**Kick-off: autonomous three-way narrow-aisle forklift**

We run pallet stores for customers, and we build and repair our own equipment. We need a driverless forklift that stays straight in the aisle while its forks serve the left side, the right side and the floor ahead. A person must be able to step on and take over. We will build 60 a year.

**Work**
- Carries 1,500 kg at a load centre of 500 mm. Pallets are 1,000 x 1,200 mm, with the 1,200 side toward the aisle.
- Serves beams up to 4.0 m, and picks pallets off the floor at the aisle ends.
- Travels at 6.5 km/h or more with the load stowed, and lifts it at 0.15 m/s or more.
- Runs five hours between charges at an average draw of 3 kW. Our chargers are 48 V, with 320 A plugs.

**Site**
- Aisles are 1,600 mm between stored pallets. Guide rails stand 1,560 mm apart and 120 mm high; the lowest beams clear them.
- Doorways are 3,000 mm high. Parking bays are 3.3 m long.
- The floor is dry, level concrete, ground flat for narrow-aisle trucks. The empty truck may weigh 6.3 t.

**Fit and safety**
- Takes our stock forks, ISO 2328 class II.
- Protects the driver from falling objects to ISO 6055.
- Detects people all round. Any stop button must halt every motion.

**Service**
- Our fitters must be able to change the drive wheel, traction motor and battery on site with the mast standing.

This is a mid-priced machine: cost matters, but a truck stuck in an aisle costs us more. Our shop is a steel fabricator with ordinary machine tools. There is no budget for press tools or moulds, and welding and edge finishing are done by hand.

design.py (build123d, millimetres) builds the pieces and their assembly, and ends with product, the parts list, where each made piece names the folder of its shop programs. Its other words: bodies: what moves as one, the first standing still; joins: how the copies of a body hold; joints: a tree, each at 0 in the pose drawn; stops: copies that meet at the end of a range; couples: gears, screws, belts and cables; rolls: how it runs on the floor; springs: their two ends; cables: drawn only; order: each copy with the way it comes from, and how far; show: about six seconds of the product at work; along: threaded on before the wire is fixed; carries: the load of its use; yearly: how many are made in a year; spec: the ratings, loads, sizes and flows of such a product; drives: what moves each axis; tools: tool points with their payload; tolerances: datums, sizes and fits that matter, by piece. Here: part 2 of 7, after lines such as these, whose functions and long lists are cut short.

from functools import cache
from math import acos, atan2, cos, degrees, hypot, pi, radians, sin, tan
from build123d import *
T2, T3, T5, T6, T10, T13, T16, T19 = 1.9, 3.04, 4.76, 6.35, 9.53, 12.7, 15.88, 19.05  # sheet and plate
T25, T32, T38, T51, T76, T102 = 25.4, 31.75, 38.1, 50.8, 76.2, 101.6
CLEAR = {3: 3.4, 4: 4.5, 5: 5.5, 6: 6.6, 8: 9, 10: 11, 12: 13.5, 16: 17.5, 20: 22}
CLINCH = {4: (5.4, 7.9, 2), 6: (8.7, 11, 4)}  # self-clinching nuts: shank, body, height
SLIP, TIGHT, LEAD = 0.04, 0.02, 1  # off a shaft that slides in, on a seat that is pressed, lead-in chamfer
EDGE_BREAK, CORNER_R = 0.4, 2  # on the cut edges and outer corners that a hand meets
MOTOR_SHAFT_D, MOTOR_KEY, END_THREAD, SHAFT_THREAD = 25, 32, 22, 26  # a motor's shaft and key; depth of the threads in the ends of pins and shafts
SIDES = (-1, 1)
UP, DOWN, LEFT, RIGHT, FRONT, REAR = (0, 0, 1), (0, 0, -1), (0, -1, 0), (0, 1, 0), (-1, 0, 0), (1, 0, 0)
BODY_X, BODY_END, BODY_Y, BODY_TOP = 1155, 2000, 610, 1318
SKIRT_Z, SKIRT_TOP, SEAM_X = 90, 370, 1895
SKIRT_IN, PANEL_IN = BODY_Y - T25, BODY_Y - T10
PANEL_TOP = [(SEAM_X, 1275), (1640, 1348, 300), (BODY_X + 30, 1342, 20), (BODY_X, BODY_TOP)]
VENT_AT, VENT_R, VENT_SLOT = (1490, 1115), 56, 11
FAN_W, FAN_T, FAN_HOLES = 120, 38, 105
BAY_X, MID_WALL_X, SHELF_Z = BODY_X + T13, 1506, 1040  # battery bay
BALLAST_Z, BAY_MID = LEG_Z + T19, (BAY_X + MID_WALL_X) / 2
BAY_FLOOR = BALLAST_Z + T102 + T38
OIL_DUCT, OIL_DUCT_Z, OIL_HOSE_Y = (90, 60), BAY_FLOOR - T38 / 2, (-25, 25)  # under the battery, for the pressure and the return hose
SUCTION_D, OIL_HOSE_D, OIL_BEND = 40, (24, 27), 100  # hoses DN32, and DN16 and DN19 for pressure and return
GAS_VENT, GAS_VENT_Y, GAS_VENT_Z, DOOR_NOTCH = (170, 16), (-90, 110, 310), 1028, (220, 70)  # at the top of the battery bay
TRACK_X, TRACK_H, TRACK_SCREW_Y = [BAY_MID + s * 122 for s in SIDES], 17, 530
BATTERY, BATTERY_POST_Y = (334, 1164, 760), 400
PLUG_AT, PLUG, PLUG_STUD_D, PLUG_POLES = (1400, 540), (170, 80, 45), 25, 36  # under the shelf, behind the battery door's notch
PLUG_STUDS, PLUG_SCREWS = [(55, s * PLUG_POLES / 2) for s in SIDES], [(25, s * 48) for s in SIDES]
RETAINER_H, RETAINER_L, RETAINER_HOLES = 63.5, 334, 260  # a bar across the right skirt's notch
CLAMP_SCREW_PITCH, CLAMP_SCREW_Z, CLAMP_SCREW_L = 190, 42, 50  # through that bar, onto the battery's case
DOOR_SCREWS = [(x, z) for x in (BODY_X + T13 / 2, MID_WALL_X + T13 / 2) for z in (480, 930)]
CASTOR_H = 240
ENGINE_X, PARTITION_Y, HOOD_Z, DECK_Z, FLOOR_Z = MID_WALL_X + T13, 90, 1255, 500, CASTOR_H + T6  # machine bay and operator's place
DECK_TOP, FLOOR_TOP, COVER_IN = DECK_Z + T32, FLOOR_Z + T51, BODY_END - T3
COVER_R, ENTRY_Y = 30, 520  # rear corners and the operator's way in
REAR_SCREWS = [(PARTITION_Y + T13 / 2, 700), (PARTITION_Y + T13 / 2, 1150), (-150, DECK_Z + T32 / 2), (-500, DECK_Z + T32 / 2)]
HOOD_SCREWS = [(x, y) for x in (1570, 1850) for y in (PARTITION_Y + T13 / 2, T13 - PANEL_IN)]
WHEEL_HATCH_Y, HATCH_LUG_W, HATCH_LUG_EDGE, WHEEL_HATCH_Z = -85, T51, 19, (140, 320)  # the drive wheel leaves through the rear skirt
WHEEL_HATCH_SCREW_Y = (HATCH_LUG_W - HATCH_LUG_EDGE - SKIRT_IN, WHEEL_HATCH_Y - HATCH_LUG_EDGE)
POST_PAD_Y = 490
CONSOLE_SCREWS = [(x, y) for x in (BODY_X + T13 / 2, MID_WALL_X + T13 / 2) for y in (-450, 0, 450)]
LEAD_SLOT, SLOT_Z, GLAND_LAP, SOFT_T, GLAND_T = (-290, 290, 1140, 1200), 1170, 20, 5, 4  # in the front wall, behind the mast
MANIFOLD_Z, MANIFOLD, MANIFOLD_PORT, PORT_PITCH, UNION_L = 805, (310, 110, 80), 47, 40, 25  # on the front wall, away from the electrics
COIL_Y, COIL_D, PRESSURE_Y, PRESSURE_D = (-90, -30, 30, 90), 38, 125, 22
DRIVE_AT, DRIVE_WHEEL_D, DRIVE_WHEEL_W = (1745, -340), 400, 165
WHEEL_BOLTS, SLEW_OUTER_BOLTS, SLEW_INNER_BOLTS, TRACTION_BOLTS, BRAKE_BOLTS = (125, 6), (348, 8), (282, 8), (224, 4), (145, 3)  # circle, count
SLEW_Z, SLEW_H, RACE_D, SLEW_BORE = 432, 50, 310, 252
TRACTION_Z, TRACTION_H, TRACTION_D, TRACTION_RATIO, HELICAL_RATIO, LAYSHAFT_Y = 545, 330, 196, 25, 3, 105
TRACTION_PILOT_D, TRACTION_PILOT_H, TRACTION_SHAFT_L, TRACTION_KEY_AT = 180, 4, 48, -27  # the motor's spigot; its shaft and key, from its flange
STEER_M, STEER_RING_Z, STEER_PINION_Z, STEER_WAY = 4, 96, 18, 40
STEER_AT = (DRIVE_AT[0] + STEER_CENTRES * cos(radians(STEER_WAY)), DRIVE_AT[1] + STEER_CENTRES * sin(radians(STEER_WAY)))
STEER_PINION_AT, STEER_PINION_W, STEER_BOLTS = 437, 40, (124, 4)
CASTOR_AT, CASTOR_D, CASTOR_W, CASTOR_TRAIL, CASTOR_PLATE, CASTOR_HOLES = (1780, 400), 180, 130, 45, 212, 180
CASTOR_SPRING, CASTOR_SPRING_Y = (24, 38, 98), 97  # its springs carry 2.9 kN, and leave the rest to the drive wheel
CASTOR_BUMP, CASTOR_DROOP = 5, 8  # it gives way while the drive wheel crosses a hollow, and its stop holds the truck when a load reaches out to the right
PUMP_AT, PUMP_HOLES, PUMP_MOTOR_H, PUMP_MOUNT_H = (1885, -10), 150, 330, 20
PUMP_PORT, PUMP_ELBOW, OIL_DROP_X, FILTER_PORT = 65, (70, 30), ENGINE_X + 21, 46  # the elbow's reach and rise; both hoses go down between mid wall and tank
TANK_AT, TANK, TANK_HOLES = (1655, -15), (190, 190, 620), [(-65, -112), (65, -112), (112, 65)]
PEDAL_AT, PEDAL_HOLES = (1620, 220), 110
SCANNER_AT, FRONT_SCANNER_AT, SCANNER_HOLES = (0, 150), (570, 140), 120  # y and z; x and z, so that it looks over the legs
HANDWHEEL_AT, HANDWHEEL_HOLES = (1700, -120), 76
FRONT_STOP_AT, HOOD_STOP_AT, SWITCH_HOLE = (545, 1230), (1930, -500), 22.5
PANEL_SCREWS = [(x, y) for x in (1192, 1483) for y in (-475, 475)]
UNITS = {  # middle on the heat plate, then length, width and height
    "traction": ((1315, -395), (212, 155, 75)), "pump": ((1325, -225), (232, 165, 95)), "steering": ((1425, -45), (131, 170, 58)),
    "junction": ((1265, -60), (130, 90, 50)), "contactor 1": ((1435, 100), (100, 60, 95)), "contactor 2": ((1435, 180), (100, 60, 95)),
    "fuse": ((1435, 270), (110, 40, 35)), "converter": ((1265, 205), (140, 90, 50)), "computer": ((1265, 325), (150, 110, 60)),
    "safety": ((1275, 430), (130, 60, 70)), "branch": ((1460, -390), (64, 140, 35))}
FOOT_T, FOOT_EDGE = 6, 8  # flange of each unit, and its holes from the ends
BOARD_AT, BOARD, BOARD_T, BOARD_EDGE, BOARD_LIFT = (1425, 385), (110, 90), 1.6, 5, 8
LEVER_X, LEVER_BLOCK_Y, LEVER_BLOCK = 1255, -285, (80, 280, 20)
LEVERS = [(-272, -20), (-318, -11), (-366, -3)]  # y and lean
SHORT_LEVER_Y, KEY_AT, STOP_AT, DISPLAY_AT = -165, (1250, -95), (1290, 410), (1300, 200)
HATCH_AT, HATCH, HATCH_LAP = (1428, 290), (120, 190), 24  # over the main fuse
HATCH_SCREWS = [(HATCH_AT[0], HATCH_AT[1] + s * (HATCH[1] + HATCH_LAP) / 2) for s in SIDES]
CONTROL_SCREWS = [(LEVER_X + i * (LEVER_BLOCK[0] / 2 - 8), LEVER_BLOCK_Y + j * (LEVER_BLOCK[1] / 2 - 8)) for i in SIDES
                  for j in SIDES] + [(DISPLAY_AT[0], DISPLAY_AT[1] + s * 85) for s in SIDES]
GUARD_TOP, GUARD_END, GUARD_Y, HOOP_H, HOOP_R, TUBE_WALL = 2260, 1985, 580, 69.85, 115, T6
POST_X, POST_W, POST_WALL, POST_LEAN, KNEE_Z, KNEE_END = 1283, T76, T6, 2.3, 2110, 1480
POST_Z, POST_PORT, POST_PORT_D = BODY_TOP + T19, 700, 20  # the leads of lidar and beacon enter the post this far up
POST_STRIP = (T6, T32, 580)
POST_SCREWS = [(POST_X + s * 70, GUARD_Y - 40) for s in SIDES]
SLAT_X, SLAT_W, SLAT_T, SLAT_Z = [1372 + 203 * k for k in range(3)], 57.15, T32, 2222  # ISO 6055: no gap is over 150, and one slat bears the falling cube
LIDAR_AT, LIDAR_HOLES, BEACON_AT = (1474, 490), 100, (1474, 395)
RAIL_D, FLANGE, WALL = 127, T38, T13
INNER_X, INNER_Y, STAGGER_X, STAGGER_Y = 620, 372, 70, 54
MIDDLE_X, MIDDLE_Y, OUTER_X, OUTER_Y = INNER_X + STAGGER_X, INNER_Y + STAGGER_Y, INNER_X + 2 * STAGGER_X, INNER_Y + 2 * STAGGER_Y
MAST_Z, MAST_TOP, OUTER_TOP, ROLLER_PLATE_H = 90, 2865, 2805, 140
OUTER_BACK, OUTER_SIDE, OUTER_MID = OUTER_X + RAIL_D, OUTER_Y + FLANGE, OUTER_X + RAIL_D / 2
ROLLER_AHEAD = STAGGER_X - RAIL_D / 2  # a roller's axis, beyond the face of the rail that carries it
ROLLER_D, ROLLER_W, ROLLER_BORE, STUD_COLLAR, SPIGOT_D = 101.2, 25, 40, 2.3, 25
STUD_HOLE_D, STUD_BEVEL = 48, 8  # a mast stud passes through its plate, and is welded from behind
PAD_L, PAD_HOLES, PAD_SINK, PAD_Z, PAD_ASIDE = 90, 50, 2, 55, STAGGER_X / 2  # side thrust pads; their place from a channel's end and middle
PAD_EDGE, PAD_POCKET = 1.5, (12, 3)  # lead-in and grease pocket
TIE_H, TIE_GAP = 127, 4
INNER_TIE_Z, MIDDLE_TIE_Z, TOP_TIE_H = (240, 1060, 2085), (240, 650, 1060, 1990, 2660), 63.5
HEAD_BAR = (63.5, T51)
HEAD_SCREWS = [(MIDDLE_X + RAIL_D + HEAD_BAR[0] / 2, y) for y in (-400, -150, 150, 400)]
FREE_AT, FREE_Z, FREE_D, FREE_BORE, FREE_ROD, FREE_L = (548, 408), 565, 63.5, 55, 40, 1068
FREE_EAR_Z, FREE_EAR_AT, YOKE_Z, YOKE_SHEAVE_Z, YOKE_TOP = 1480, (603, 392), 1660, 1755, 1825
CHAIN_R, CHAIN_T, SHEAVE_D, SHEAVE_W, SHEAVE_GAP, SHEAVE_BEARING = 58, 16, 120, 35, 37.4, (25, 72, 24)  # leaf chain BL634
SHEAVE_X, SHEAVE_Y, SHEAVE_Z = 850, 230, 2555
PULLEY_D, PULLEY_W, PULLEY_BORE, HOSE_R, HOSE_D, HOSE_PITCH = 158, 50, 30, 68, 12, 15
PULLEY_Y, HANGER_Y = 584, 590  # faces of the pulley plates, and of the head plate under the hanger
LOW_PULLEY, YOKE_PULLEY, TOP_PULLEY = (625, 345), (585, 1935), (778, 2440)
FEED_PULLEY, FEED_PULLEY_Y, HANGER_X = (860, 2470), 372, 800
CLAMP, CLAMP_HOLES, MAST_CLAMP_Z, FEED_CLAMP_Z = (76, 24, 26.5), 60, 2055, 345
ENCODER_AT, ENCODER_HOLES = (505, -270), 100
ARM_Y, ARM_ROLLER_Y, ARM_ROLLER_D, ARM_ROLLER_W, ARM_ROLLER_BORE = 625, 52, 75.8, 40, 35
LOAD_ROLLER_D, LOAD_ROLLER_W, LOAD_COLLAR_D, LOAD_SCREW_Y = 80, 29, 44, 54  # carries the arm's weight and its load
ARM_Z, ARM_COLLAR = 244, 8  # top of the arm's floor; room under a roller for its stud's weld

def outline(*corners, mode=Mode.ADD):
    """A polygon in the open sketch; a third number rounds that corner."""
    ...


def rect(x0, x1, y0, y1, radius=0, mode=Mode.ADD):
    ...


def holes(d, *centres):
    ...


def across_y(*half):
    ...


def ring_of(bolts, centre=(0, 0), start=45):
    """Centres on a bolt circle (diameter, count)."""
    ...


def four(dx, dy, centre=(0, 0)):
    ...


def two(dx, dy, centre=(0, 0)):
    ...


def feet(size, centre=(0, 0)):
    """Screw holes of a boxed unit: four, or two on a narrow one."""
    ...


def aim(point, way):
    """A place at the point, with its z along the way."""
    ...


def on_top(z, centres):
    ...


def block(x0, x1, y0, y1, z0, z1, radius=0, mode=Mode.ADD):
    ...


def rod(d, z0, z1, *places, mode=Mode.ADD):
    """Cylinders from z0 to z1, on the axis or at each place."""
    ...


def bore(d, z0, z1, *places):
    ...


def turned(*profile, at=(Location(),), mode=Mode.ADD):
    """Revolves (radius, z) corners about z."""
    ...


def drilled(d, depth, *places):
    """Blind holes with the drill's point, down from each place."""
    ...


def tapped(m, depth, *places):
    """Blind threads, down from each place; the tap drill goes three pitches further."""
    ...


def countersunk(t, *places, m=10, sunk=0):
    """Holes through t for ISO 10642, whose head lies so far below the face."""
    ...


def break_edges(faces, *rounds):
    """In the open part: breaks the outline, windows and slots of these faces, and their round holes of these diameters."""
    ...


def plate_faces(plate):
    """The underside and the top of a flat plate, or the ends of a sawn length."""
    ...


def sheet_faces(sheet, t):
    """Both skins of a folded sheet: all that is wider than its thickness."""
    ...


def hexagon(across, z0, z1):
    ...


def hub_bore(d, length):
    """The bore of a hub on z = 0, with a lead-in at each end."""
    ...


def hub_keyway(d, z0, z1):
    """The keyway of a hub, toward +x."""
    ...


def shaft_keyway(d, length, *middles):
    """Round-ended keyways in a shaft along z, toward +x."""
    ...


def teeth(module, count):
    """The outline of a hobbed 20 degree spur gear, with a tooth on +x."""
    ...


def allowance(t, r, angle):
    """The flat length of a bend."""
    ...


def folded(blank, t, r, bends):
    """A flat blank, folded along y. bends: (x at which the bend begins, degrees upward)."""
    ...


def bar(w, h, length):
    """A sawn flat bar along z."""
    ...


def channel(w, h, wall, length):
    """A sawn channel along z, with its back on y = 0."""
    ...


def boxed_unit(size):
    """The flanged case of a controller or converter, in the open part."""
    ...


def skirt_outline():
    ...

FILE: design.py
def make_right_skirt():  # the battery leaves through its notch, where the slab's seam is ground flush
    with BuildPart() as skirt:
        with BuildSketch():
            skirt_outline()
            rect(BAY_X, MID_WALL_X, BAY_FLOOR, SKIRT_TOP, mode=Mode.SUBTRACT)
        extrude(amount=T25)
        break_edges(plate_faces(skirt))
        tapped(12, 30, *[aim((BAY_MID + s * RETAINER_HOLES / 2, BAY_FLOOR, T25 / 2), RIGHT) for s in SIDES])
    return skirt.part


def make_battery_retainer():
    """Along z, with y upward. Its two clamp screws press the battery against the left skirt."""
    with BuildPart() as retainer:
        add(bar(T25, RETAINER_H, RETAINER_L))
        bore(CLEAR[12], -RETAINER_H, 0, *[aim((0, RETAINER_H / 2, (RETAINER_L + s * RETAINER_HOLES) / 2), RIGHT) for s in SIDES])
        bore(16, -T25, 0, *[aim((T25 / 2, CLAMP_SCREW_Z - RETAINER_H / 2, (RETAINER_L + s * CLAMP_SCREW_PITCH) / 2), REAR) for s in SIDES])
    return retainer.part


def make_rear_skirt():
    y = PARTITION_Y + T13
    with BuildPart() as skirt:
        with BuildSketch():
            outline((WHEEL_HATCH_Y, SKIRT_Z), (SKIRT_IN, SKIRT_Z), (SKIRT_IN, SKIRT_TOP), (ENTRY_Y, SKIRT_TOP), (ENTRY_Y, FLOOR_TOP, 15),
                    (y, FLOOR_TOP, 15), (y, SKIRT_TOP), (WHEEL_HATCH_Y, SKIRT_TOP))
            holes(20, SCANNER_AT)
        extrude(amount=T25)
        break_edges(plate_faces(skirt))
        tapped(6, 13, *on_top(T25, two(SCANNER_HOLES, 0, SCANNER_AT)))
    return skirt.part


def make_wheel_hatch():
    """With this and the rear door off, and the truck jacked and steered a quarter turn, the drive wheel is unscrewed and drawn out to the rear."""
    with BuildPart() as hatch:
        with BuildSketch():
            rect(2 - SKIRT_IN, WHEEL_HATCH_Y - 2, SKIRT_Z, SKIRT_TOP)
            holes(CLEAR[12], *[(y, z) for y in WHEEL_HATCH_SCREW_Y for z in WHEEL_HATCH_Z])
        extrude(amount=T25)
        break_edges(plate_faces(hatch))
    return hatch.part


def make_hatch_lug():
    with BuildPart() as lug:
        add(bar(HATCH_LUG_W, T19, SKIRT_TOP - SKIRT_Z))
        bore(12, -T19, 0, *[aim((HATCH_LUG_W / 2 - HATCH_LUG_EDGE, T19 / 2, z - SKIRT_Z), RIGHT) for z in WHEEL_HATCH_Z])
    return lug.part


def make_left_panel():
    with BuildPart() as panel:
        with BuildSketch():
            outline((BODY_X, SKIRT_TOP), (SEAM_X, SKIRT_TOP), *PANEL_TOP)
            for k in range(6):  # the round vent
                a = 60 * k + 90
                with Locations(VENT_AT):
                    SlotArc(Edge.make_circle(VENT_R - 4, start_angle=a - 18, end_angle=a + 18), VENT_SLOT, mode=Mode.SUBTRACT)
            holes(VENT_SLOT, *ring_of((2 * VENT_R - 56, 6), VENT_AT, 0))
            holes(4, *four(FAN_HOLES, FAN_HOLES, VENT_AT))
        extrude(amount=T10)
        break_edges(plate_faces(panel), VENT_SLOT)
    return panel.part


def make_right_panel():
    with BuildPart() as panel:
        with BuildSketch():
            outline((BODY_X, SHELF_Z), (ENGINE_X + 2, SHELF_Z), (ENGINE_X + 2, SKIRT_TOP), (SEAM_X, SKIRT_TOP), *PANEL_TOP)
        extrude(amount=T10)
        break_edges(plate_faces(panel))
    return panel.part


def make_battery_door():
    low = BAY_FLOOR + RETAINER_H + 15  # above the heads of the retainer's screws
    with BuildPart() as door:
        with BuildSketch():
            outline((BODY_X, SKIRT_TOP + 2, CORNER_R), (BAY_X + 2, SKIRT_TOP + 2), (BAY_X + 2, low, CORNER_R), (MID_WALL_X - 2, low, CORNER_R),
                    (MID_WALL_X - 2, SKIRT_TOP + 2), (ENGINE_X, SKIRT_TOP + 2, CORNER_R), (ENGINE_X, SHELF_Z - 2, CORNER_R), (BODY_X, SHELF_Z - 2, CORNER_R))
            with Locations((BAY_MID, SHELF_Z)):  # the battery's half of the plug comes out to the charger, and the charging gas leaves
                RectangleRounded(DOOR_NOTCH[0], 2 * DOOR_NOTCH[1], 15, mode=Mode.SUBTRACT)
            with Locations(*[(BAY_MID, z) for z in (400, 425, 450)]):  # air inlets
                SlotOverall(240, 12, mode=Mode.SUBTRACT)
            holes(CLEAR[6], *DOOR_SCREWS)
        extrude(amount=T10)
        break_edges(plate_faces(door))
    return door.part


def on_plug(centres):
    return [(PLUG_AT[0] + x, PLUG_AT[1] + y) for x, y in centres]


def make_shelf():
    """Welded all round, it shuts the battery's gas out of the electrics."""
    with BuildPart() as shelf:
        with BuildSketch():
            rect(BAY_X, MID_WALL_X, -PANEL_IN, PANEL_IN)
            holes(6, *PANEL_SCREWS, *on_plug(PLUG_SCREWS))
            holes(PLUG_STUD_D + 1, *on_plug(PLUG_STUDS))
        extrude(amount=T6)
        break_edges(plate_faces(shelf))
    return shelf.part


def make_post_pad():
    with BuildPart() as pad:
        with BuildSketch():
            rect(BAY_X, MID_WALL_X, POST_PAD_Y, PANEL_IN)
            holes(16, *POST_SCREWS)
            holes(20, (POST_X, GUARD_Y - 4))
        extrude(amount=T25)
        break_edges(plate_faces(pad))
    return pad.part


def make_partition():
    with BuildPart() as partition:
        with BuildSketch():
            outline((ENGINE_X, SKIRT_Z), (BODY_END - T25, SKIRT_Z), (BODY_END - T25, SKIRT_TOP), (COVER_IN, SKIRT_TOP), (COVER_IN, HOOD_Z), (ENGINE_X, HOOD_Z))
            holes(20, (ENGINE_X + 30, FLOOR_TOP + 25))
        extrude(amount=T13)
        break_edges(plate_faces(partition))
        tapped(6, 12, *[aim((COVER_IN, z, T13 / 2), REAR) for y, z in REAR_SCREWS[:2]], *[aim((x, HOOD_Z, T13 / 2), RIGHT) for x, y in HOOD_SCREWS[::2]])
    return partition.part


def make_hood_ledge():
    with BuildPart() as ledge:
        with BuildSketch():
            rect(ENGINE_X, SEAM_X - 10, -PANEL_IN, T25 - PANEL_IN)
            holes(6, *HOOD_SCREWS[1::2])
        extrude(amount=T13)
        break_edges(plate_faces(ledge))
    return ledge.part


TANK_SCREWS = [(TANK_AT[0] + x, TANK_AT[1] + y) for x, y in TANK_HOLES]


def make_drive_deck():
    with BuildPart() as deck:
        with BuildSketch():
            outline((ENGINE_X, -PANEL_IN), (COVER_IN, -PANEL_IN, COVER_R + 5), (COVER_IN, PARTITION_Y), (ENGINE_X + 36, PARTITION_Y),
                    (ENGINE_X + 36, OIL_HOSE_Y[0] - 20, 10), (ENGINE_X, OIL_HOSE_Y[0] - 20))
            holes(SLEW_BORE + 4, DRIVE_AT)
            holes(CLEAR[12], *ring_of(SLEW_INNER_BOLTS, DRIVE_AT, 22.5))
            holes(63, STEER_AT)
        extrude(amount=T32)
        break_edges(plate_faces(deck))
        tapped(8, 20, *on_top(T32, ring_of(STEER_BOLTS, STEER_AT, 0) + four(PUMP_HOLES, PUMP_HOLES, PUMP_AT) + TANK_SCREWS))
        tapped(6, 12, *[aim((COVER_IN, y, T32 / 2), REAR) for y, z in REAR_SCREWS[2:]])
    return deck.part


def make_floor_plate():
    with BuildPart() as floor:
        with BuildSketch():
            rect(ENGINE_X, BODY_END - T25, PARTITION_Y + T13, SKIRT_IN)
        extrude(amount=T51)
        break_edges(plate_faces(floor))
        tapped(12, 28, *[aim((x, y, 0), DOWN) for x, y in four(CASTOR_HOLES, CASTOR_HOLES, CASTOR_AT)])
        tapped(6, 14, *on_top(T51, two(0, PEDAL_HOLES, PEDAL_AT)))
    return floor.part


def make_floor_mat():
    with BuildPart() as mat:
        with BuildSketch():
            rect(ENGINE_X + 12, BODY_END - T25 - 12, PARTITION_Y + T13 + 12, SKIRT_IN - 12, 15)
            rect(ENGINE_X, PEDAL_AT[0] + 65, PARTITION_Y, PEDAL_AT[1] + 75, 10, mode=Mode.SUBTRACT)
        extrude(amount=SOFT_T)
    return mat.part


COVER_BEND_X = BODY_END - COVER_R - T3 - SEAM_X - 3  # the side leg of both rear covers


def rear_flat(y):
    """Where a point of a rear cover, at y from the middle on its own side, lies in the blank."""
    return COVER_BEND_X + allowance(T3, COVER_R, 90) + BODY_Y - COVER_R - T3 - y


def blank_rear_door():
    with BuildSketch() as blank:
        rect(0, rear_flat(-PARTITION_Y - T13), SKIRT_TOP + 2, HOOD_Z + T3, CORNER_R)
        holes(CLEAR[6], *[(rear_flat(-y), z) for y, z in REAR_SCREWS])
        with Locations(*[(rear_flat(-DRIVE_AT[1]), 760 + 25 * k) for k in range(9)]):  # air outlet
            SlotOverall(260, 8, mode=Mode.SUBTRACT)
    return blank.sketch, T3, COVER_R, [(COVER_BEND_X, -90)]


def make_rear_door():
    with BuildPart() as door:
        add(folded(*blank_rear_door()))
        break_edges(sheet_faces(door, T3))
    return door.part


def blank_corner_cover():
    with BuildSketch() as blank:
        rect(-3, rear_flat(ENTRY_Y), SKIRT_TOP, HOOD_Z + T3)
    return blank.sketch, T3, COVER_R, [(COVER_BEND_X, 90)]


def make_corner_cover():
    with BuildPart() as cover:
        add(folded(*blank_corner_cover()))
        break_edges(sheet_faces(cover, T3))
    return cover.part


def make_hood():
    with BuildPart() as hood:
        with BuildSketch():
            outline((ENGINE_X + 1, 1 - PANEL_IN), (COVER_IN - 1, 1 - PANEL_IN, COVER_R), (COVER_IN - 1, PARTITION_Y + T13 + 3), (ENGINE_X + 1, PARTITION_Y + T13 + 3))
            holes(CLEAR[6], *HOOD_SCREWS)
            holes(CLEAR[4], *two(HANDWHEEL_HOLES, 0, HANDWHEEL_AT))
            holes(52, HANDWHEEL_AT)
            holes(SWITCH_HOLE, HOOD_STOP_AT)
        extrude(amount=T3)
        break_edges(plate_faces(hood))
    return hood.part


CONSOLE_LIP, CONSOLE_R = 28, 5
CONSOLE_FRONT = BODY_X - CONSOLE_R  # where the console's top turns down


def blank_console():
    """Drawn from the rear edge forward, as seen from above."""
    flat = lambda points: [(-x, -y) for x, y in points]
    with BuildSketch() as blank:
        rect(-ENGINE_X, allowance(T3, CONSOLE_R, 90) + CONSOLE_LIP - CONSOLE_FRONT, 2 - POST_PAD_Y, POST_PAD_Y - 2, 3)
        holes(CLEAR[6], *flat(CONSOLE_SCREWS))
        holes(CLINCH[4][0], *flat(CONTROL_SCREWS))
        holes(CLINCH[6][0], *flat(HATCH_SCREWS))
        with Locations(*flat([HATCH_AT])):
            RectangleRounded(*HATCH, 12, mode=Mode.SUBTRACT)
        holes(SWITCH_HOLE, *flat([KEY_AT, STOP_AT, DISPLAY_AT, (LEVER_X, LEVER_BLOCK_Y + 70)]))
    return blank.sketch, T3, CONSOLE_R, [(-CONSOLE_FRONT, -90)]


def make_console():
    with BuildPart() as console:
        add(folded(*blank_console()))
        break_edges(sheet_faces(console, T3))
    return console.part


def make_fuse_hatch():
    with BuildPart() as hatch:
        with BuildSketch():
            with Locations(HATCH_AT):
                RectangleRounded(HATCH[0] + HATCH_LAP, HATCH[1] + 2 * HATCH_LAP, 12)
            holes(CLEAR[6], *HATCH_SCREWS)
        extrude(amount=T3)
    return hatch.part


def make_thumb_screw():
    with BuildPart() as screw:
        turned((0, -10), (2.4, -10), (3, -9.4), (3, 0), (6, 0), (6, 10), (12, 10), (12, 15), (0, 15))
    return screw.part


def make_heat_plate():
    with BuildPart() as plate:
        with BuildSketch():
            rect(BAY_X + 12, MID_WALL_X - 10, 4 - POST_PAD_Y, POST_PAD_Y - 4, 8)
            holes(CLEAR[6], *PANEL_SCREWS)
            holes(6, *UNIT_SCREWS)
            holes(3, *BOARD_HOLES)
        extrude(amount=T13)
        break_edges(plate_faces(plate))
    return plate.part


UNIT_SCREWS = [p for at, size in UNITS.values() for p in feet(size, at)]
BOARD_HOLES = four(BOARD[0] - 2 * BOARD_EDGE, BOARD[1] - 2 * BOARD_EDGE, BOARD_AT)


def make_interlock_board():
    with BuildPart() as board:
        with BuildSketch():
            Rectangle(*BOARD)
            holes(3.2, *four(BOARD[0] - 2 * BOARD_EDGE, BOARD[1] - 2 * BOARD_EDGE))
        extrude(amount=BOARD_T)
    return board.part


def make_board_spacer():
    with BuildPart() as spacer:
        hexagon(5.5, 0, BOARD_LIFT)
        rod(3, -6, 0)
        bore(3, BOARD_LIFT - 6, BOARD_LIFT)
    return spacer.part


# ================================================================ overhead guard
POST_SHIFT = (KNEE_Z - POST_Z) * tan(radians(POST_LEAN))
POST_L = hypot(KNEE_Z - POST_Z, POST_SHIFT)
HOOP_Z, HOOP_END, GUARD_IN = GUARD_TOP - HOOP_H / 2, GUARD_END - T38 / 2, GUARD_Y - T38 / 2


def make_post_foot():
    with BuildPart() as foot:
        with BuildSketch():
            rect(POST_X - 95, POST_X + 95, GUARD_Y - 65, PANEL_IN - 0.5, 5)
            holes(CLEAR[16], *POST_SCREWS)
            holes(20, (POST_X, GUARD_Y - 4))
        extrude(amount=T19)
    return foot.part


def make_guard_post():
    with BuildPart() as post:
        with BuildSketch(Plane.XY.offset(-10)):
            RectangleRounded(POST_W, T38, 2 * POST_WALL)
            RectangleRounded(POST_W - 2 * POST_WALL, T38 - 2 * POST_WALL, POST_WALL, mode=Mode.SUBTRACT)
        extrude(amount=POST_L + 20)
        bore(POST_PORT_D, 0, POST_W, aim((0, 0, POST_PORT), REAR))
        level = (-sin(radians(POST_LEAN)), 0, cos(radians(POST_LEAN)))
        split(bisect_by=Plane((0, 0, 0), z_dir=level), keep=Keep.TOP)
        split(bisect_by=Plane((0, 0, POST_L), z_dir=level), keep=Keep.BOTTOM)
    return post.part


def make_post_strip():
    """Stiffens the lower part of a post, on its rear face."""
    return bar(*POST_STRIP)


def make_guard_knee():
    x0, x1 = (POST_X + POST_SHIFT + s * POST_W / 2 for s in SIDES)
    with BuildPart() as knee:
        with BuildSketch():
            outline((x0, KNEE_Z), (x1, KNEE_Z), (x1 + 6, KNEE_Z + 25, 30), (KNEE_END - 25, GUARD_TOP - HOOP_H), (KNEE_END, GUARD_TOP - HOOP_H), (KNEE_END, GUARD_TOP),
                    (x0 + 55, GUARD_TOP, 15), (x0 + 3, KNEE_Z + 70, 60))
        extrude(amount=T38)
        break_edges(plate_faces(knee))
    return knee.part


def make_guard_hoop():
    with BuildPart() as hoop:
        with BuildLine() as path:
            FilletPolyline((KNEE_END, -GUARD_Y), (HOOP_END, -GUARD_Y), (HOOP_END, GUARD_Y), (KNEE_END, GUARD_Y), radius=HOOP_R)
        with BuildSketch(Plane((KNEE_END, -GUARD_Y, 0), x_dir=RIGHT, z_dir=REAR)):
            RectangleRounded(T38, HOOP_H, 2 * TUBE_WALL)
            RectangleRounded(T38 - 2 * TUBE_WALL, HOOP_H - 2 * TUBE_WALL, TUBE_WALL, mode=Mode.SUBTRACT)
        sweep(path=path.wire())
    return hoop.part


def make_guard_slat():
    return bar(SLAT_W, SLAT_T, 2 * GUARD_IN)


def make_roof_tab():
    with BuildPart() as tab:
        with BuildSketch():
            outline((0, -20), (0, 20), (-45, 20, 10), (-45, -20, 10))
            holes(9, (-27, 0))
        extrude(amount=T6)
    return tab.part


def make_lidar_plate():
    with BuildPart() as plate:
        with BuildSketch():
            rect(SLAT_X[0] + 12, SLAT_X[1] - 12, BEACON_AT[1] - 35, LIDAR_AT[1] + 62, 5)
            holes(6, *two(0, LIDAR_HOLES, LIDAR_AT))
            holes(20, LIDAR_AT)
            holes(SWITCH_HOLE, BEACON_AT)
        extrude(amount=T10)
    return plate.part


# ================================================================ drive unit
DRIVE_R = DRIVE_WHEEL_D / 2
HUB = aim((0, 0, DRIVE_R), RIGHT)  # the wheel's axis in the drive unit; z = 0 in the middle of the tread


HELICAL_Z, HELICAL_R = (SLEW_Z - 21, SLEW_Z - 3), LAYSHAFT_Y / (1 + HELICAL_RATIO)  # the gears are drawn as their pitch bodies
CROWN_R, CROWN_Y, BEVEL_R = 95, (LAYSHAFT_Y + 12, LAYSHAFT_Y + 34), 11.5
INPUT_TOP, INPUT_FLOOR = TRACTION_Z - TRACTION_PILOT_H - 1, TRACTION_Z - TRACTION_SHAFT_L - 2  # the input shaft's hollow end


def make_drive_gearbox():
    inside, pilot = DRIVE_WHEEL_W / 2 + 6, TRACTION_PILOT_D / 2
    with BuildPart() as case:
        rod(SLEW_OUTER_BOLTS[0] + 28, SLEW_Z - 24, SLEW_Z)
        rod(SLEW_BORE - 6, SLEW_Z, TRACTION_Z)
        rod(210, inside, 185, HUB)
        rod(130, 45, inside, HUB)
        block(-80, 80, inside, 165, DRIVE_R, SLEW_Z - 24, 20)
        bore(70.1, 45, 170, HUB)
        bore(2 * CROWN_R + 2, CROWN_Y[0] - 1, CROWN_Y[1] + 0.1, HUB)
        bore(2 * BEVEL_R + 0.1, DRIVE_R + 59.9, SLEW_Z - 10, (0, LAYSHAFT_Y))
        for r, y in ((HELICAL_R, 0), (LAYSHAFT_Y - HELICAL_R, LAYSHAFT_Y)):
            bore(2 * r + 1, HELICAL_Z[0] - 0.1, HELICAL_Z[1] + 0.1, (0, y))
        bore(40.1, SLEW_Z - 10, TRACTION_Z)
        turned((0, INPUT_TOP), (pilot, INPUT_TOP), (pilot, TRACTION_Z - LEAD), (pilot + LEAD, TRACTION_Z), (0, TRACTION_Z), mode=Mode.SUBTRACT)
        bore(12, SLEW_Z - 22, SLEW_Z, *ring_of(SLEW_OUTER_BOLTS, start=22.5))
        bore(10, TRACTION_Z - 22, TRACTION_Z, *ring_of(TRACTION_BOLTS))
    return case.part


def make_gearbox_layshaft():
    with BuildPart() as shaft:
        rod(2 * BEVEL_R, DRIVE_R + 60, HELICAL_Z[0])
        rod(2 * (LAYSHAFT_Y - HELICAL_R) - 0.5, *HELICAL_Z)
    return shaft.part


def make_gearbox_input():
    """The motor's keyed shaft slides into it, with assembly paste, and stops short of its floor: no bearing takes a press."""
    r = MOTOR_SHAFT_D / 2
    with BuildPart() as shaft:
        rod(2 * HELICAL_R - 0.5, *HELICAL_Z)
        rod(40, HELICAL_Z[1], INPUT_TOP)
        turned((0, INPUT_FLOOR), (r, INPUT_FLOOR), (r, INPUT_TOP - LEAD), (r + LEAD, INPUT_TOP), (0, INPUT_TOP), mode=Mode.SUBTRACT)
        hub_keyway(MOTOR_SHAFT_D, INPUT_FLOOR, INPUT_TOP)
    return shaft.part


def make_gearbox_output():
    with BuildPart() as hub:
        turned((0, -8), (40, -8), (40, 10), (85, 10), (85, 38), (35, 38), (35, CROWN_Y[0]), (CROWN_R, CROWN_Y[0]),
               (CROWN_R, CROWN_Y[1]), (35, CROWN_Y[1]), (35, 169.8), (0, 169.8))
        bore(16, 10, 38, *ring_of(WHEEL_BOLTS))
    return hub.part


def make_drive_wheel():
    half = DRIVE_WHEEL_W / 2
    with BuildPart() as wheel:
        turned(*across_y((40.05, 10), (125, 10), (140, half), (DRIVE_R - 10, half), (DRIVE_R, half - 10)))
        bore(CLEAR[16], -10, 10, *ring_of(WHEEL_BOLTS))
    return wheel.part


def make_slewing_gear():
    """The outer, toothed ring of the slewing ring."""
    r = RACE_D / 2 + 0.05
    with BuildPart() as gear:
        extrude(teeth(STEER_M, STEER_RING_Z), SLEW_H, dir=UP)
        turned((0, 0), (r, 0), (r, 23.9), (r + 7, 30.9), (r + 7, 31.1), (r, 38.1), (r, SLEW_H), (0, SLEW_H), mode=Mode.SUBTRACT)
        bore(CLEAR[12], 0, SLEW_H, *ring_of(SLEW_OUTER_BOLTS, start=22.5))
        bore(20, SLEW_H - 15, SLEW_H, *ring_of(SLEW_OUTER_BOLTS, start=22.5))
    return gear.part


def make_slewing_race():
    r, top = RACE_D / 2, DECK_Z - SLEW_Z
    with BuildPart() as inner:
        turned((SLEW_BORE / 2, 12), (r, 12), (r, 24), (r + 7, 31), (r, 38), (r, top), (SLEW_BORE / 2, top))
        bore(12, top - 24, top, *ring_of(SLEW_INNER_BOLTS, start=22.5))
    return inner.part

def make_traction_motor():
    r, pilot = TRACTION_D / 2, (TRACTION_PILOT_D - SLIP) / 2
    with BuildPart() as motor:
        turned((12.55, 0), (SLEW_BORE / 2 - 3, 0), (SLEW_BORE / 2 - 3, 14), (r, 14), (r, TRACTION_H - 8), (r - 8, TRACTION_H), (12.55, TRACTION_H),
               (12.55, TRACTION_H - 50), (55.4, TRACTION_H - 50), (55.4, 50), (12.55, 50))
        turned((12.55, -TRACTION_PILOT_H), (pilot - LEAD, -TRACTION_PILOT_H), (pilot, LEAD - TRACTION_PILOT_H), (pilot, 0), (12.55, 0))
        block(-r - 30, -r + 10, -45, 45, TRACTION_H - 110, TRACTION_H - 30, 6)  # terminal box
        bore(CLEAR[10], 0, 14, *ring_of(TRACTION_BOLTS))
        bore(8, TRACTION_H - 18, TRACTION_H, *ring_of(BRAKE_BOLTS, start=0))
    return motor.part


def make_traction_rotor():
    r = (MOTOR_SHAFT_D - SLIP) / 2
    with BuildPart() as rotor:
        turned((0, -TRACTION_SHAFT_L), (r - LEAD, -TRACTION_SHAFT_L), (r, LEAD - TRACTION_SHAFT_L), (r, -TRACTION_PILOT_H), (0, -TRACTION_PILOT_H))
        rod(MOTOR_SHAFT_D, -TRACTION_PILOT_H, TRACTION_H + 30)
        rod(110, 50.2, TRACTION_H - 50.2)
        shaft_keyway(MOTOR_SHAFT_D, MOTOR_KEY, TRACTION_KEY_AT)
    return rotor.part


def make_traction_brake():
    with BuildPart() as brake:
        turned((12.6, 0), (85, 0), (85, 46), (45, 46), (45, 70), (0, 70), (0, 32), (12.6, 32))
        bore(CLEAR[8], 0, 46, *ring_of(BRAKE_BOLTS, start=0))
    return brake.part


def make_steering_motor():
    with BuildPart() as motor:
        turned((15.05, -15), (29.5, -15), (29.5, 0), (71, 0), (71, 12), (50, 12), (50, 130), (53, 130), (53, 290), (35, 290), (35, 330), (0, 330), (0, 60), (15.05, 60))
        bore(CLEAR[8], 0, 12, *ring_of(STEER_BOLTS, start=0))
    return motor.part


def make_steering_shaft():
    """z = 0 lies in the pinion's lower face."""
    with BuildPart() as shaft:
        rod(MOTOR_SHAFT_D - TIGHT, 0.5, STEER_PINION_W)
        rod(30, STEER_PINION_W, DECK_TOP + 59.9 - STEER_PINION_AT)
        shaft_keyway(MOTOR_SHAFT_D, MOTOR_KEY, STEER_PINION_W / 2)
        bore(10, 0, 22)
    return shaft.part


def bored_gear(module, count, width, d, keyed=True):
    """A spur gear on z = 0, with a chamfered bore, in the open part."""
    extrude(teeth(module, count), width, dir=UP)
    hub_bore(d, width)
    if keyed:
        hub_keyway(d, 0, width)


def make_steering_pinion():
    with BuildPart() as pinion:
        bored_gear(STEER_M, STEER_PINION_Z, STEER_PINION_W, MOTOR_SHAFT_D)
    return pinion.part


def make_castor_shim():
    """The nominal one; thinner and thicker ones from the same program set the gap at the castor's stop, and follow the drive tyre's wear."""
    with BuildPart() as shim:
        with BuildSketch():
            RectangleRounded(CASTOR_PLATE, CASTOR_PLATE, 12)
            holes(CLEAR[12], *four(CASTOR_HOLES, CASTOR_HOLES))
        extrude(amount=FLOOR_Z - CASTOR_H)
    return shim.part


def make_castor_plate():
    half = CASTOR_PLATE / 2
    with BuildPart() as plate:
        block(-half, half, -half, half, -10, 0, 12)
        turned((0, -10), (55, -10), (55, -24), (15, -24), (15, -36.1), (22, -36.1), (22, -42), (0, -42))
        bore(CLEAR[12], -10, 0, *four(CASTOR_HOLES, CASTOR_HOLES))
    return plate.part


CASTOR_AXLE_Z, CASTOR_EAR_Z = CASTOR_D / 2 - CASTOR_H, -36
CASTOR_HUB, CASTOR_SPRINGS = aim((CASTOR_TRAIL, 0, CASTOR_AXLE_Z), RIGHT), two(0, 2 * CASTOR_SPRING_Y, (CASTOR_TRAIL, 0))
CASTOR_SEAT_Z = CASTOR_EAR_Z - CASTOR_SPRING[2]


def make_castor_fork():
    """The axle rides in its slots, under a spring on each side."""
    z, inside, ear = CASTOR_AXLE_Z, CASTOR_W / 2 + 0.3, CASTOR_SPRING_Y + 22
    with BuildPart() as fork:
        with BuildSketch(Plane.XZ):
            outline((-50, -24.1), (CASTOR_TRAIL + 30, -24.1), (CASTOR_TRAIL + 30, z - 38, 20), (CASTOR_TRAIL - 26, z - 38, 20))
            with Locations((CASTOR_TRAIL, z + (CASTOR_BUMP - CASTOR_DROOP) / 2)):
                SlotCenterToCenter(CASTOR_BUMP + CASTOR_DROOP - 0.1, 25.1, rotation=90, mode=Mode.SUBTRACT)
        extrude(amount=inside + 10, both=True)
        block(-60, 90, -inside, inside, z - 40, CASTOR_EAR_Z, mode=Mode.SUBTRACT)
        block(CASTOR_TRAIL - 22, CASTOR_TRAIL + 22, -ear, ear, CASTOR_EAR_Z, -24.1, 8)
        bore(30.1, CASTOR_EAR_Z, -24)
        rod(CASTOR_SPRING[0] - 1, CASTOR_EAR_Z - 20, CASTOR_EAR_Z, *CASTOR_SPRINGS)
    return fork.part


def make_castor_axle():
    with BuildPart() as axle:
        rod(25, -CASTOR_SPRING_Y, CASTOR_SPRING_Y, CASTOR_HUB)
        rod(CASTOR_SPRING[1] + 4, CASTOR_AXLE_Z - 16, CASTOR_SEAT_Z, *CASTOR_SPRINGS)
        rod(CASTOR_SPRING[0] - 1, CASTOR_SEAT_Z, CASTOR_SEAT_Z + 20, *CASTOR_SPRINGS)
    return axle.part


def make_castor_wheel():
    with BuildPart() as wheel:
        turned(*across_y((12.55, CASTOR_W / 2), (CASTOR_D / 2 - 6, CASTOR_W / 2), (CASTOR_D / 2, CASTOR_W / 2 - 6), (CASTOR_D / 2, 8), (CASTOR_D / 2 - 6, 2), (30, 2)))
    return wheel.part


# ================================================================ hydraulics, battery and electrics
def make_pump_motor():
    with BuildPart() as motor:
        block(-88, 88, -88, 88, 0, 12, 14)
        turned((0, 12), (90, 12), (90, PUMP_MOTOR_H - 10), (80, PUMP_MOTOR_H), (41.3, PUMP_MOTOR_H), (41.3, PUMP_MOTOR_H - 7), (0, PUMP_MOTOR_H - 7))  # SAE A pilot
        block(-45, 45, -115, -80, PUMP_MOTOR_H - 90, PUMP_MOTOR_H - 20, 6)  # terminal box
        bore(CLEAR[8], 0, 12, *four(PUMP_HOLES, PUMP_HOLES))
        bore(10, PUMP_MOTOR_H - 22, PUMP_MOTOR_H, *two(0, 106.4))
    return motor.part


def make_pump_mount():
    with BuildPart() as mount:
        rod(30, 0, PUMP_MOUNT_H)
        rod(8, -12, 0)
        bore(8, PUMP_MOUNT_H - 10, PUMP_MOUNT_H)
    return mount.part


def make_gear_pump():
    with BuildPart() as pump:
        rod(82.5, -6, 0)
        block(-42, 42, -66, 66, 0, 14, 20)  # SAE A flange
        block(-45, 45, -42, 42, 14, 115, 18)
        rod(SUCTION_D + 6, 0, 52, aim((0, 0, PUMP_PORT), FRONT))
        block(40, PUMP_ELBOW[0] + 18, -18, 18, PUMP_PORT - 18, PUMP_PORT + PUMP_ELBOW[1], 4)  # pressure elbow
        bore(CLEAR[10], 0, 14, *two(0, 106.4))
    return pump.part


def make_oil_tank():
    length, width, height = TANK
    with BuildPart() as tank:
        block(-length / 2, length / 2, -width / 2, width / 2, 0, height, 20)
        block(3 - length / 2, length / 2 - 3, 3 - width / 2, width / 2 - 3, 6, height - 3, 17, mode=Mode.SUBTRACT)
        block(-length / 2, length / 2 + 28, -width / 2 - 28, width / 2, 0, 6, 20)
        rod(60, height, height + 40, (40, 45))  # filler and breather
        rod(70, height, height + 60, (-35, OIL_HOSE_Y[1] - TANK_AT[1]))  # return filter, and its elbow
        rod(26, 0, TANK_AT[0] - OIL_DROP_X - 35, aim((-35, OIL_HOSE_Y[1] - TANK_AT[1], height + FILTER_PORT), FRONT))
        rod(30, height, height + 60, (OIL_DROP_X - TANK_AT[0], OIL_HOSE_Y[1] - TANK_AT[1]))
        bore(CLEAR[8], 0, 6, *TANK_HOLES)
        bore(12, height - 3, height + 30, (40, 45))
    return tank.part


def make_manifold():
    """x runs to the truck's right and z forward; six unions point up and two down."""
    width, height = MANIFOLD[1:]
    with BuildPart() as manifold:
        boxed_unit(MANIFOLD)
        rod(COIL_D, height, height + 65, *[(y, 0) for y in COIL_Y])
        rod(PRESSURE_D, height, height + 50, (PRESSURE_Y, 0))  # pressure sensor
        for side, across, places in ((-1, 22, [PORT_PITCH * (k - 2.5) for k in range(6)]), (1, 36, OIL_HOSE_Y)):
            with BuildSketch(*[Plane((y, side * width / 2, MANIFOLD_PORT), z_dir=(0, side, 0)) for y in places]):
                RegularPolygon(across / 2, 6, major_radius=False)
            extrude(amount=UNION_L)
    return manifold.part


def make_battery_plug():
    """Both halves, hanging from z = 0; the battery's half draws off toward -x, and the other seals on the shelf, round its two studs."""
    length, width, height = PLUG
    with BuildPart() as plug:
        block(-length / 2, length / 2, -width / 2, width / 2, -height, 0, 5)
        block(0, length / 2, -width / 2 - 16, width / 2 + 16, -FOOT_T, 0, 4)
        rod(PLUG_STUD_D, 0, T6 + 20, *PLUG_STUDS)
        bore(CLEAR[6], -FOOT_T, 0, *PLUG_SCREWS)
    return plug.part


def make_battery():
    length, width, height = BATTERY
    with BuildPart() as battery:
        block(-length / 2, length / 2, -width / 2, width / 2, 0, height, 6)
        block(5 - length / 2, length / 2 - 5, 5 - width / 2, width / 2 - 5, height - 50, height, mode=Mode.SUBTRACT)
        cells = [(x, 95 * (k - 5.5)) for x in (-80, 80) for k in range(12)]
        rod(32, height - 50, height - 30, *cells)  # filler caps of the 24 cells
        for x, y in cells:
            if y < width / 2 - 100:
                block(x * 1.55 - 12, x * 1.55 + 12, y + 15, y + 80, height - 50, height - 40)  # cell links
        rod(18, height - 50, height - 25, *two(PLUG_POLES, 0, (0, BATTERY_POST_Y)))  # terminals
        bore(26, -width / 2, width / 2, aim((0, 0, height - 24), RIGHT))  # lifting eyes
    return battery.part


def make_roller_track():
    with BuildPart() as track:
        block(-25, 25, -TRACK_SCREW_Y - 30, TRACK_SCREW_Y + 30, 0, 5)
        rod(14, -20, 20, *[aim((0, 80 * k - 480, TRACK_H - 7), REAR) for k in range(13)])
        bore(CLEAR[8], 0, 5, *two(0, 2 * TRACK_SCREW_Y))
    return track.part


def motor_controller(size):
    """An AC controller with its five power posts and its signal socket."""
    with BuildPart() as controller:
        boxed_unit(size)
        rod(18, size[2], size[2] + 14, *[(size[0] / 2 - 35, (size[1] - 35) * (k / 4 - 0.5)) for k in range(5)])
        block(28 - size[0] / 2, 50 - size[0] / 2, -30, 30, size[2], size[2] + 14, 3)
    return controller.part


def small_unit(size):
    """A boxed unit with a socket at each end of its top."""
    with BuildPart() as unit:
        boxed_unit(size)
        for x in (24 - size[0] / 2, size[0] / 2 - 40):
            block(x, x + 16, -15, 15, size[2], size[2] + 12, 3)
    return unit.part


def make_branch_fuses():
    """Five terminals in a row: a spare, minus in, plus in, the steering's and the head's way out."""
    size = UNITS["branch"][1]
    with BuildPart() as fuses:
        boxed_unit(size)
        rod(16, size[2], size[2] + 12, *[(0, 26 * k) for k in range(-2, 3)])
    return fuses.part


def make_fan():
    with BuildPart() as fan:
        block(-FAN_W / 2, FAN_W / 2, -FAN_W / 2, FAN_W / 2, 0, FAN_T, 6)
        bore(FAN_W - 4, 0, FAN_T)
        bore(CLEAR[4], 0, FAN_T, *four(FAN_HOLES, FAN_HOLES))
        rod(45, 4, FAN_T)
        with PolarLocations(0, 3):
            with Locations((0, 0, FAN_T - 2)):
                Box(FAN_W - 2, 5, 4)
        with BuildSketch():  # finger guard
            for r in (50, 41, 32, 23, 14):
                Circle(r)
                Circle(r - 2, mode=Mode.SUBTRACT)
            for turn in (0, 90):
                Rectangle(FAN_W - 2, 2, rotation=turn)
        extrude(amount=2)
    return fan.part


def make_pedal():
    with BuildPart() as pedal:
        block(-55, 55, -PEDAL_HOLES / 2 - 10, PEDAL_HOLES / 2 + 10, 0, 6, 8)
        block(-50, 50, -42, 42, 6, 28, 12)
        bore(CLEAR[6], 0, 6, *two(0, PEDAL_HOLES))
    return pedal.part


def make_safety_scanner():
    """z points the way it looks."""
    with BuildPart() as scanner:
        block(-SCANNER_HOLES / 2 - 10, SCANNER_HOLES / 2 + 10, -35, 35, 0, 6, 6)
        block(-50, 50, -40, 5, 6, 105, 6)
        turned((0, 5), (38, 5), (45, 40), (45, 46), (0, 46), at=[Pos(0, 0, 58) * Rot(-90, 0, 0)])
        bore(CLEAR[6], 0, 6, *two(SCANNER_HOLES, 0))
    return scanner.part


def make_navigation_lidar():
    with BuildPart() as lidar:
        block(-45, 45, -LIDAR_HOLES / 2 - 9, LIDAR_HOLES / 2 + 9, 0, 6, 8)
        turned((0, 6), (42, 6), (42, 70), (37, 75), (37, 115), (32, 120), (0, 120))
        bore(CLEAR[6], 0, 6, *two(0, LIDAR_HOLES))
    return lidar.part


def make_beacon():
    """Hangs from z = 0."""
    with BuildPart() as beacon:
        turned((0, 20), (11, 20), (11, 0), (25, 0), (25, -55), (18, -68), (0, -70))
    return beacon.part


def make_height_encoder():
    with BuildPart() as encoder:
        block(-45, 45, -ENCODER_HOLES / 2 - 9, ENCODER_HOLES / 2 + 9, 0, 6, 6)
        block(-45, 45, -38, 38, 6, 96, 10)
        rod(14, 96, 110)
        bore(CLEAR[6], 0, 6, *two(0, ENCODER_HOLES))
    return encoder.part


# ================================================================ console
LEVER_PIVOT = 11


def make_lever_block():
    length, width, height = LEVER_BLOCK
    with BuildPart() as base:
        block(-length / 2, length / 2, -width / 2, width / 2, 0, 5, 8)
        block(14 - length / 2, length / 2 - 14, 4 - width / 2, width / 2 - 4, 5, height, 8)
        for y in [y - LEVER_BLOCK_Y for y in (*dict(LEVERS), SHORT_LEVER_Y)]:
            block(-18, 18, y - 8.1, y + 8.1, 1.5, height, mode=Mode.SUBTRACT)
            rod(6, -8.1, 8.1, aim((0, y, LEVER_PIVOT), RIGHT))
        bore(CLEAR[4], 0, 5, *four(length - 16, width - 16))
    return base.part


def hand_lever(length, grip):
    with BuildPart() as lever:
        rod(16, -8, 8, aim((0, 0, 0), RIGHT))
        turned((0, 5), (5, 5), (5, 0.35 * length), (0.7 * grip, 0.4 * length), (grip, length - 8), (0.6 * grip, length), (0, length))
        bore(6.1, -8, 8, aim((0, 0, 0), RIGHT))
    return lever.part


def make_key_switch():
    with BuildPart() as switch:
        turned((0, -40), (11, -40), (11, 0), (20, 0), (18, 18), (0, 18))
        block(-13, 13, -4, 4, 18, 42, 3)
    return switch.part


def make_stop_button():
    with BuildPart() as button:
        turned((0, -45), (11, -45), (11, 0), (15, 0), (15, 16), (20, 18), (20, 27), (13, 33), (0, 34))
    return button.part


def make_display():
    with BuildPart() as display:
        block(-45, 45, -93, 93, 0, 5, 6)
        with BuildSketch(Plane.XZ):
            outline((-45, 5), (45, 5), (45, 14), (-30, 52, 5), (-45, 52, 5))
        extrude(amount=76, both=True)
        bore(CLEAR[4], 0, 5, *two(0, 170))
    return display.part


def make_steering_sensor():
    with BuildPart() as sensor:
        block(-HANDWHEEL_HOLES / 2 - 7, HANDWHEEL_HOLES / 2 + 7, -30, 30, 0, 5, 8)
        rod(50, -45, 14)
        bore(16.1, -20, 14)
        bore(4, 0, 5, *two(HANDWHEEL_HOLES, 0))
    return sensor.part


def make_handwheel():
    with BuildPart() as wheel:
        turned((0, -19.9), (8, -19.9), (8, 14.2), (25, 14.2), (30, 18), (96, 18), (100, 22), (100, 32), (96, 36), (84, 36), (78, 26), (0, 26))
        turned((0, 30), (7, 30), (7, 38), (15, 48), (11, 58), (0, 58), at=[Pos(0, 90, 0)])
    return wheel.part


# ================================================================ mast
INNER_BACK, MIDDLE_BACK = INNER_X + RAIL_D, MIDDLE_X + RAIL_D
INNER_TIE_Y, MIDDLE_TIE_Y = MIDDLE_Y - FLANGE - TIE_GAP, OUTER_Y - FLANGE - TIE_GAP
INNER_LUG_Z = INNER_TIE_Z[0] + TIE_H
HOSE_KEEPER_Z = LOW_PULLEY[1] - PULLEY_D / 2 - 2 - T10 / 2
IN_CHANNEL = (OUTER_X + WALL + 1, OUTER_BACK - WALL - 1)  # plates that are welded between the outer rail's flanges


def padded_channel(length):
    """Near z = 0 it is tapped for a thrust pad, on both sides of its middle, so that one piece serves left and right."""
    with BuildPart() as piece:
        add(channel(RAIL_D, FLANGE, WALL, length))
        bore(6, -WALL, 0, *[aim((x, 0, z), LEFT) for x, z in four(2 * PAD_ASIDE, PAD_HOLES, (0, PAD_Z))])
    return piece.part


def make_mast_channel():
    """Shorter than its rail by a roller plate."""
    return padded_channel(MAST_TOP - MAST_Z - ROLLER_PLATE_H)


def make_carriage_channel():
    return channel(RAIL_D, FLANGE, WALL, MAST_TOP - MAST_Z - T25)


def make_outer_track_channel():
    return padded_channel(OUTER_TOP - MAST_Z - ROLLER_PLATE_H)


def make_outer_side_channel():
    return channel(RAIL_D, FLANGE, WALL, OUTER_TOP - MAST_Z)


def make_roller_plate():
    """Drawn about the middle of its rail; the ear on +x carries the roller stud."""
    x = RAIL_D / 2
    with BuildPart() as plate:
        with BuildSketch():
            outline((-x, 0), (x, 0), (x + 45, 35, 15), (x + 45, ROLLER_PLATE_H - 35, 15), (x, ROLLER_PLATE_H), (-x, ROLLER_PLATE_H))
            holes(STUD_HOLE_D, (x + ROLLER_AHEAD, ROLLER_PLATE_H / 2))
        extrude(amount=WALL)
    return plate.part


def roller_stud(spigot_d, spigot, bevel, collar_d, collar, seat_d, seat):
    """z = 0 lies on the plate that it is welded to."""
    foot, r = spigot_d / 2 - 0.1, (seat_d + TIGHT) / 2
    with BuildPart() as stud:
        turned((0, -spigot), (foot - bevel, -spigot), (foot, bevel - spigot), (foot, 0), (collar_d / 2, 0), (collar_d / 2, collar), (r, collar),
               (r, collar + seat - LEAD), (r - LEAD, collar + seat), (0, collar + seat))
    return stud.part


def through_stud(t):
    """The bevel at its end is filled with weld, and ground flush with the back of the plate."""
    return roller_stud(STUD_HOLE_D, t - 0.5, STUD_BEVEL, 54, STUD_COLLAR, ROLLER_BORE, ROLLER_W - 1)


def make_mast_stud():
    return through_stud(WALL)


def make_carriage_stud():
    return through_stud(T32)


def make_arm_stud():
    return roller_stud(SPIGOT_D, 12, LEAD, 56, ARM_COLLAR, ARM_ROLLER_BORE, ARM_ROLLER_W - 2)


def make_load_stud():
    """Its seat is shorter than the roller, so that the washer clamps the roller's inner ring and side rings against its collar."""
    with BuildPart() as stud:
        add(roller_stud(SPIGOT_D, 12, LEAD, LOAD_COLLAR_D, ARM_COLLAR, ARM_ROLLER_BORE, LOAD_ROLLER_W - 1))
        tapped(10, END_THREAD, Pos(0, 0, ARM_COLLAR + LOAD_ROLLER_W - 1))
    return stud.part


def make_roller_washer():
    with BuildPart() as washer:
        with BuildSketch():
            Circle(LOAD_COLLAR_D / 2)
        extrude(amount=T10)
        countersunk(T10, Pos(0, 0, T10))
    return washer.part


def track_roller(inside, d, width):
    with BuildPart() as roller:
        turned((inside / 2, 0), (d / 2 - 1, 0), (d / 2, 1), (d / 2, width - 1), (d / 2 - 1, width), (inside / 2, width))
    return roller.part


def make_thrust_pad():
    """Along y; its top slides on the greased floor of the next section's channel, and takes the load's sideways moment."""
    with BuildPart() as pad:
        block(-T25 / 2, T25 / 2, -PAD_L / 2, PAD_L / 2, 0, T25)
        chamfer(pad.edges().group_by(Axis.Z)[-1], PAD_EDGE)
        countersunk(T25, *on_top(T25, two(0, PAD_HOLES)), m=6, sunk=PAD_SINK)
        drilled(*PAD_POCKET, Pos(0, 0, T25))
    return pad.part


def make_pad_shim():
    """The nominal one; thinner and thicker ones from the same program set the mast's side play to 0.3."""
    with BuildPart() as shim:
        with BuildSketch():
            Rectangle(T25, PAD_L)
            holes(CLEAR[6], *two(0, PAD_HOLES))
        extrude(amount=T3)
    return shim.part


def make_inner_tie():
    return bar(T19, TIE_H, 2 * INNER_TIE_Y)


def make_inner_top_tie():
    return bar(T19, TOP_TIE_H, 2 * INNER_TIE_Y)


def make_middle_tie():
    return bar(T19, TIE_H, 2 * MIDDLE_TIE_Y)


def make_centre_post():
    return bar(T19, T102, MAST_TOP - T25 - INNER_TIE_Z[0])


def make_inner_top_plate():
    with BuildPart() as plate:
        with BuildSketch():
            rect(INNER_X, INNER_BACK + T19, -INNER_Y, INNER_Y)
        extrude(amount=T25)
        break_edges(plate_faces(plate))
    return plate.part


def make_inner_chain_lug():
    with BuildPart() as lug:
        with BuildSketch():
            outline((INNER_BACK, -50), (MIDDLE_BACK - 5, -25, 8), (MIDDLE_BACK - 5, 25, 8), (INNER_BACK, 50))
            holes(CLEAR[16], (SHEAVE_X - CHAIN_R, 0))
        extrude(amount=T32)
    return lug.part


def make_ram_foot():
    x, y = FREE_AT
    with BuildPart() as foot:
        with BuildSketch():
            outline((x - 36, y - 36, 10), (INNER_X, y - 36), (INNER_X, INNER_Y + FLANGE), (x + 30, y + 36, 10), (x - 36, y + 36, 10))
            holes(SPIGOT_D, FREE_AT)
        extrude(amount=T32)
    return foot.part


def make_ram_gusset():
    z = FREE_Z - T32
    with BuildPart() as gusset:
        with BuildSketch():
            outline((INNER_X, z), (FREE_AT[0] - 20, z), (FREE_AT[0] - 20, z - 15), (INNER_X - 15, z - 130), (INNER_X, z - 130))
        extrude(amount=T19)
    return gusset.part


def make_ram_lug():
    with BuildPart() as lug:
        with BuildSketch():
            rect(FREE_AT[0] + FREE_D / 2 + 3, INNER_X, FREE_AT[1] - 36, INNER_Y + FLANGE)
            holes(12, FREE_EAR_AT)
        extrude(amount=T25)
    return lug.part


def make_clamp_pad():
    """On the inner section's lowest tie, for the free-lift hoses."""
    with BuildPart() as pad:
        with BuildSketch():
            rect(FEED_LINE_Y - CLAMP[0] / 2, INNER_TIE_Y - 1, FEED_CLAMP_Z - 18, FEED_CLAMP_Z + 18)
            holes(6, *two(CLAMP_HOLES, 0, (FEED_LINE_Y, FEED_CLAMP_Z)))
        extrude(amount=T13)
    return pad.part


def make_low_pulley_arm():
    with BuildPart() as arm:
        with BuildSketch():
            rect(T19 - PULLEY_Y, -INNER_Y, LOW_PULLEY[1] - 40, LOW_PULLEY[1] + 40)
        extrude(amount=T19)
    return arm.part


def make_low_pulley_plate():
    x, z = LOW_PULLEY
    with BuildPart() as plate:
        with BuildSketch():
            rect(x - 32, x + 32, HOSE_KEEPER_Z - 12, z + 48, 12)
            holes(12, LOW_PULLEY)
        extrude(amount=T19)
    return plate.part


def make_hose_keeper():  # keeps slack lines in the low pulley's grooves
    return bar(T38, T10, PULLEY_W + 1)


def make_head_bar():
    with BuildPart() as head:
        add(bar(*HEAD_BAR, 2 * MIDDLE_TIE_Y))
        tapped(16, 30, *[aim((0, HEAD_BAR[1] / 2, MIDDLE_TIE_Y - y), RIGHT) for x, y in HEAD_SCREWS])
    return head.part


def hanging_lug(x, z, d):
    """A lug behind the middle section's upper tie, with a hole below the tie."""
    top = MIDDLE_TIE_Z[-1]
    with BuildPart() as lug:
        with BuildSketch():
            outline((x - 32, z - 32, 28), (x + 32, z - 32, 28), (x + 32, top + 60, 30), (MIDDLE_BACK + T19 + 15, top + TIE_H - 10), (MIDDLE_BACK + T19, top + TIE_H - 10),
                    (MIDDLE_BACK + T19, top - 15), (x - 32, top - 45))
            holes(d, (x, z))
        extrude(amount=T19)
        break_edges(plate_faces(lug))
    return lug.part


def make_sheave_lug():
    return hanging_lug(SHEAVE_X, SHEAVE_Z, SHEAVE_BEARING[0])


def make_feed_pulley_lug():
    return hanging_lug(*FEED_PULLEY, 12)


HANGER_SCREW_X = [HANGER_X + s * 14 for s in SIDES]
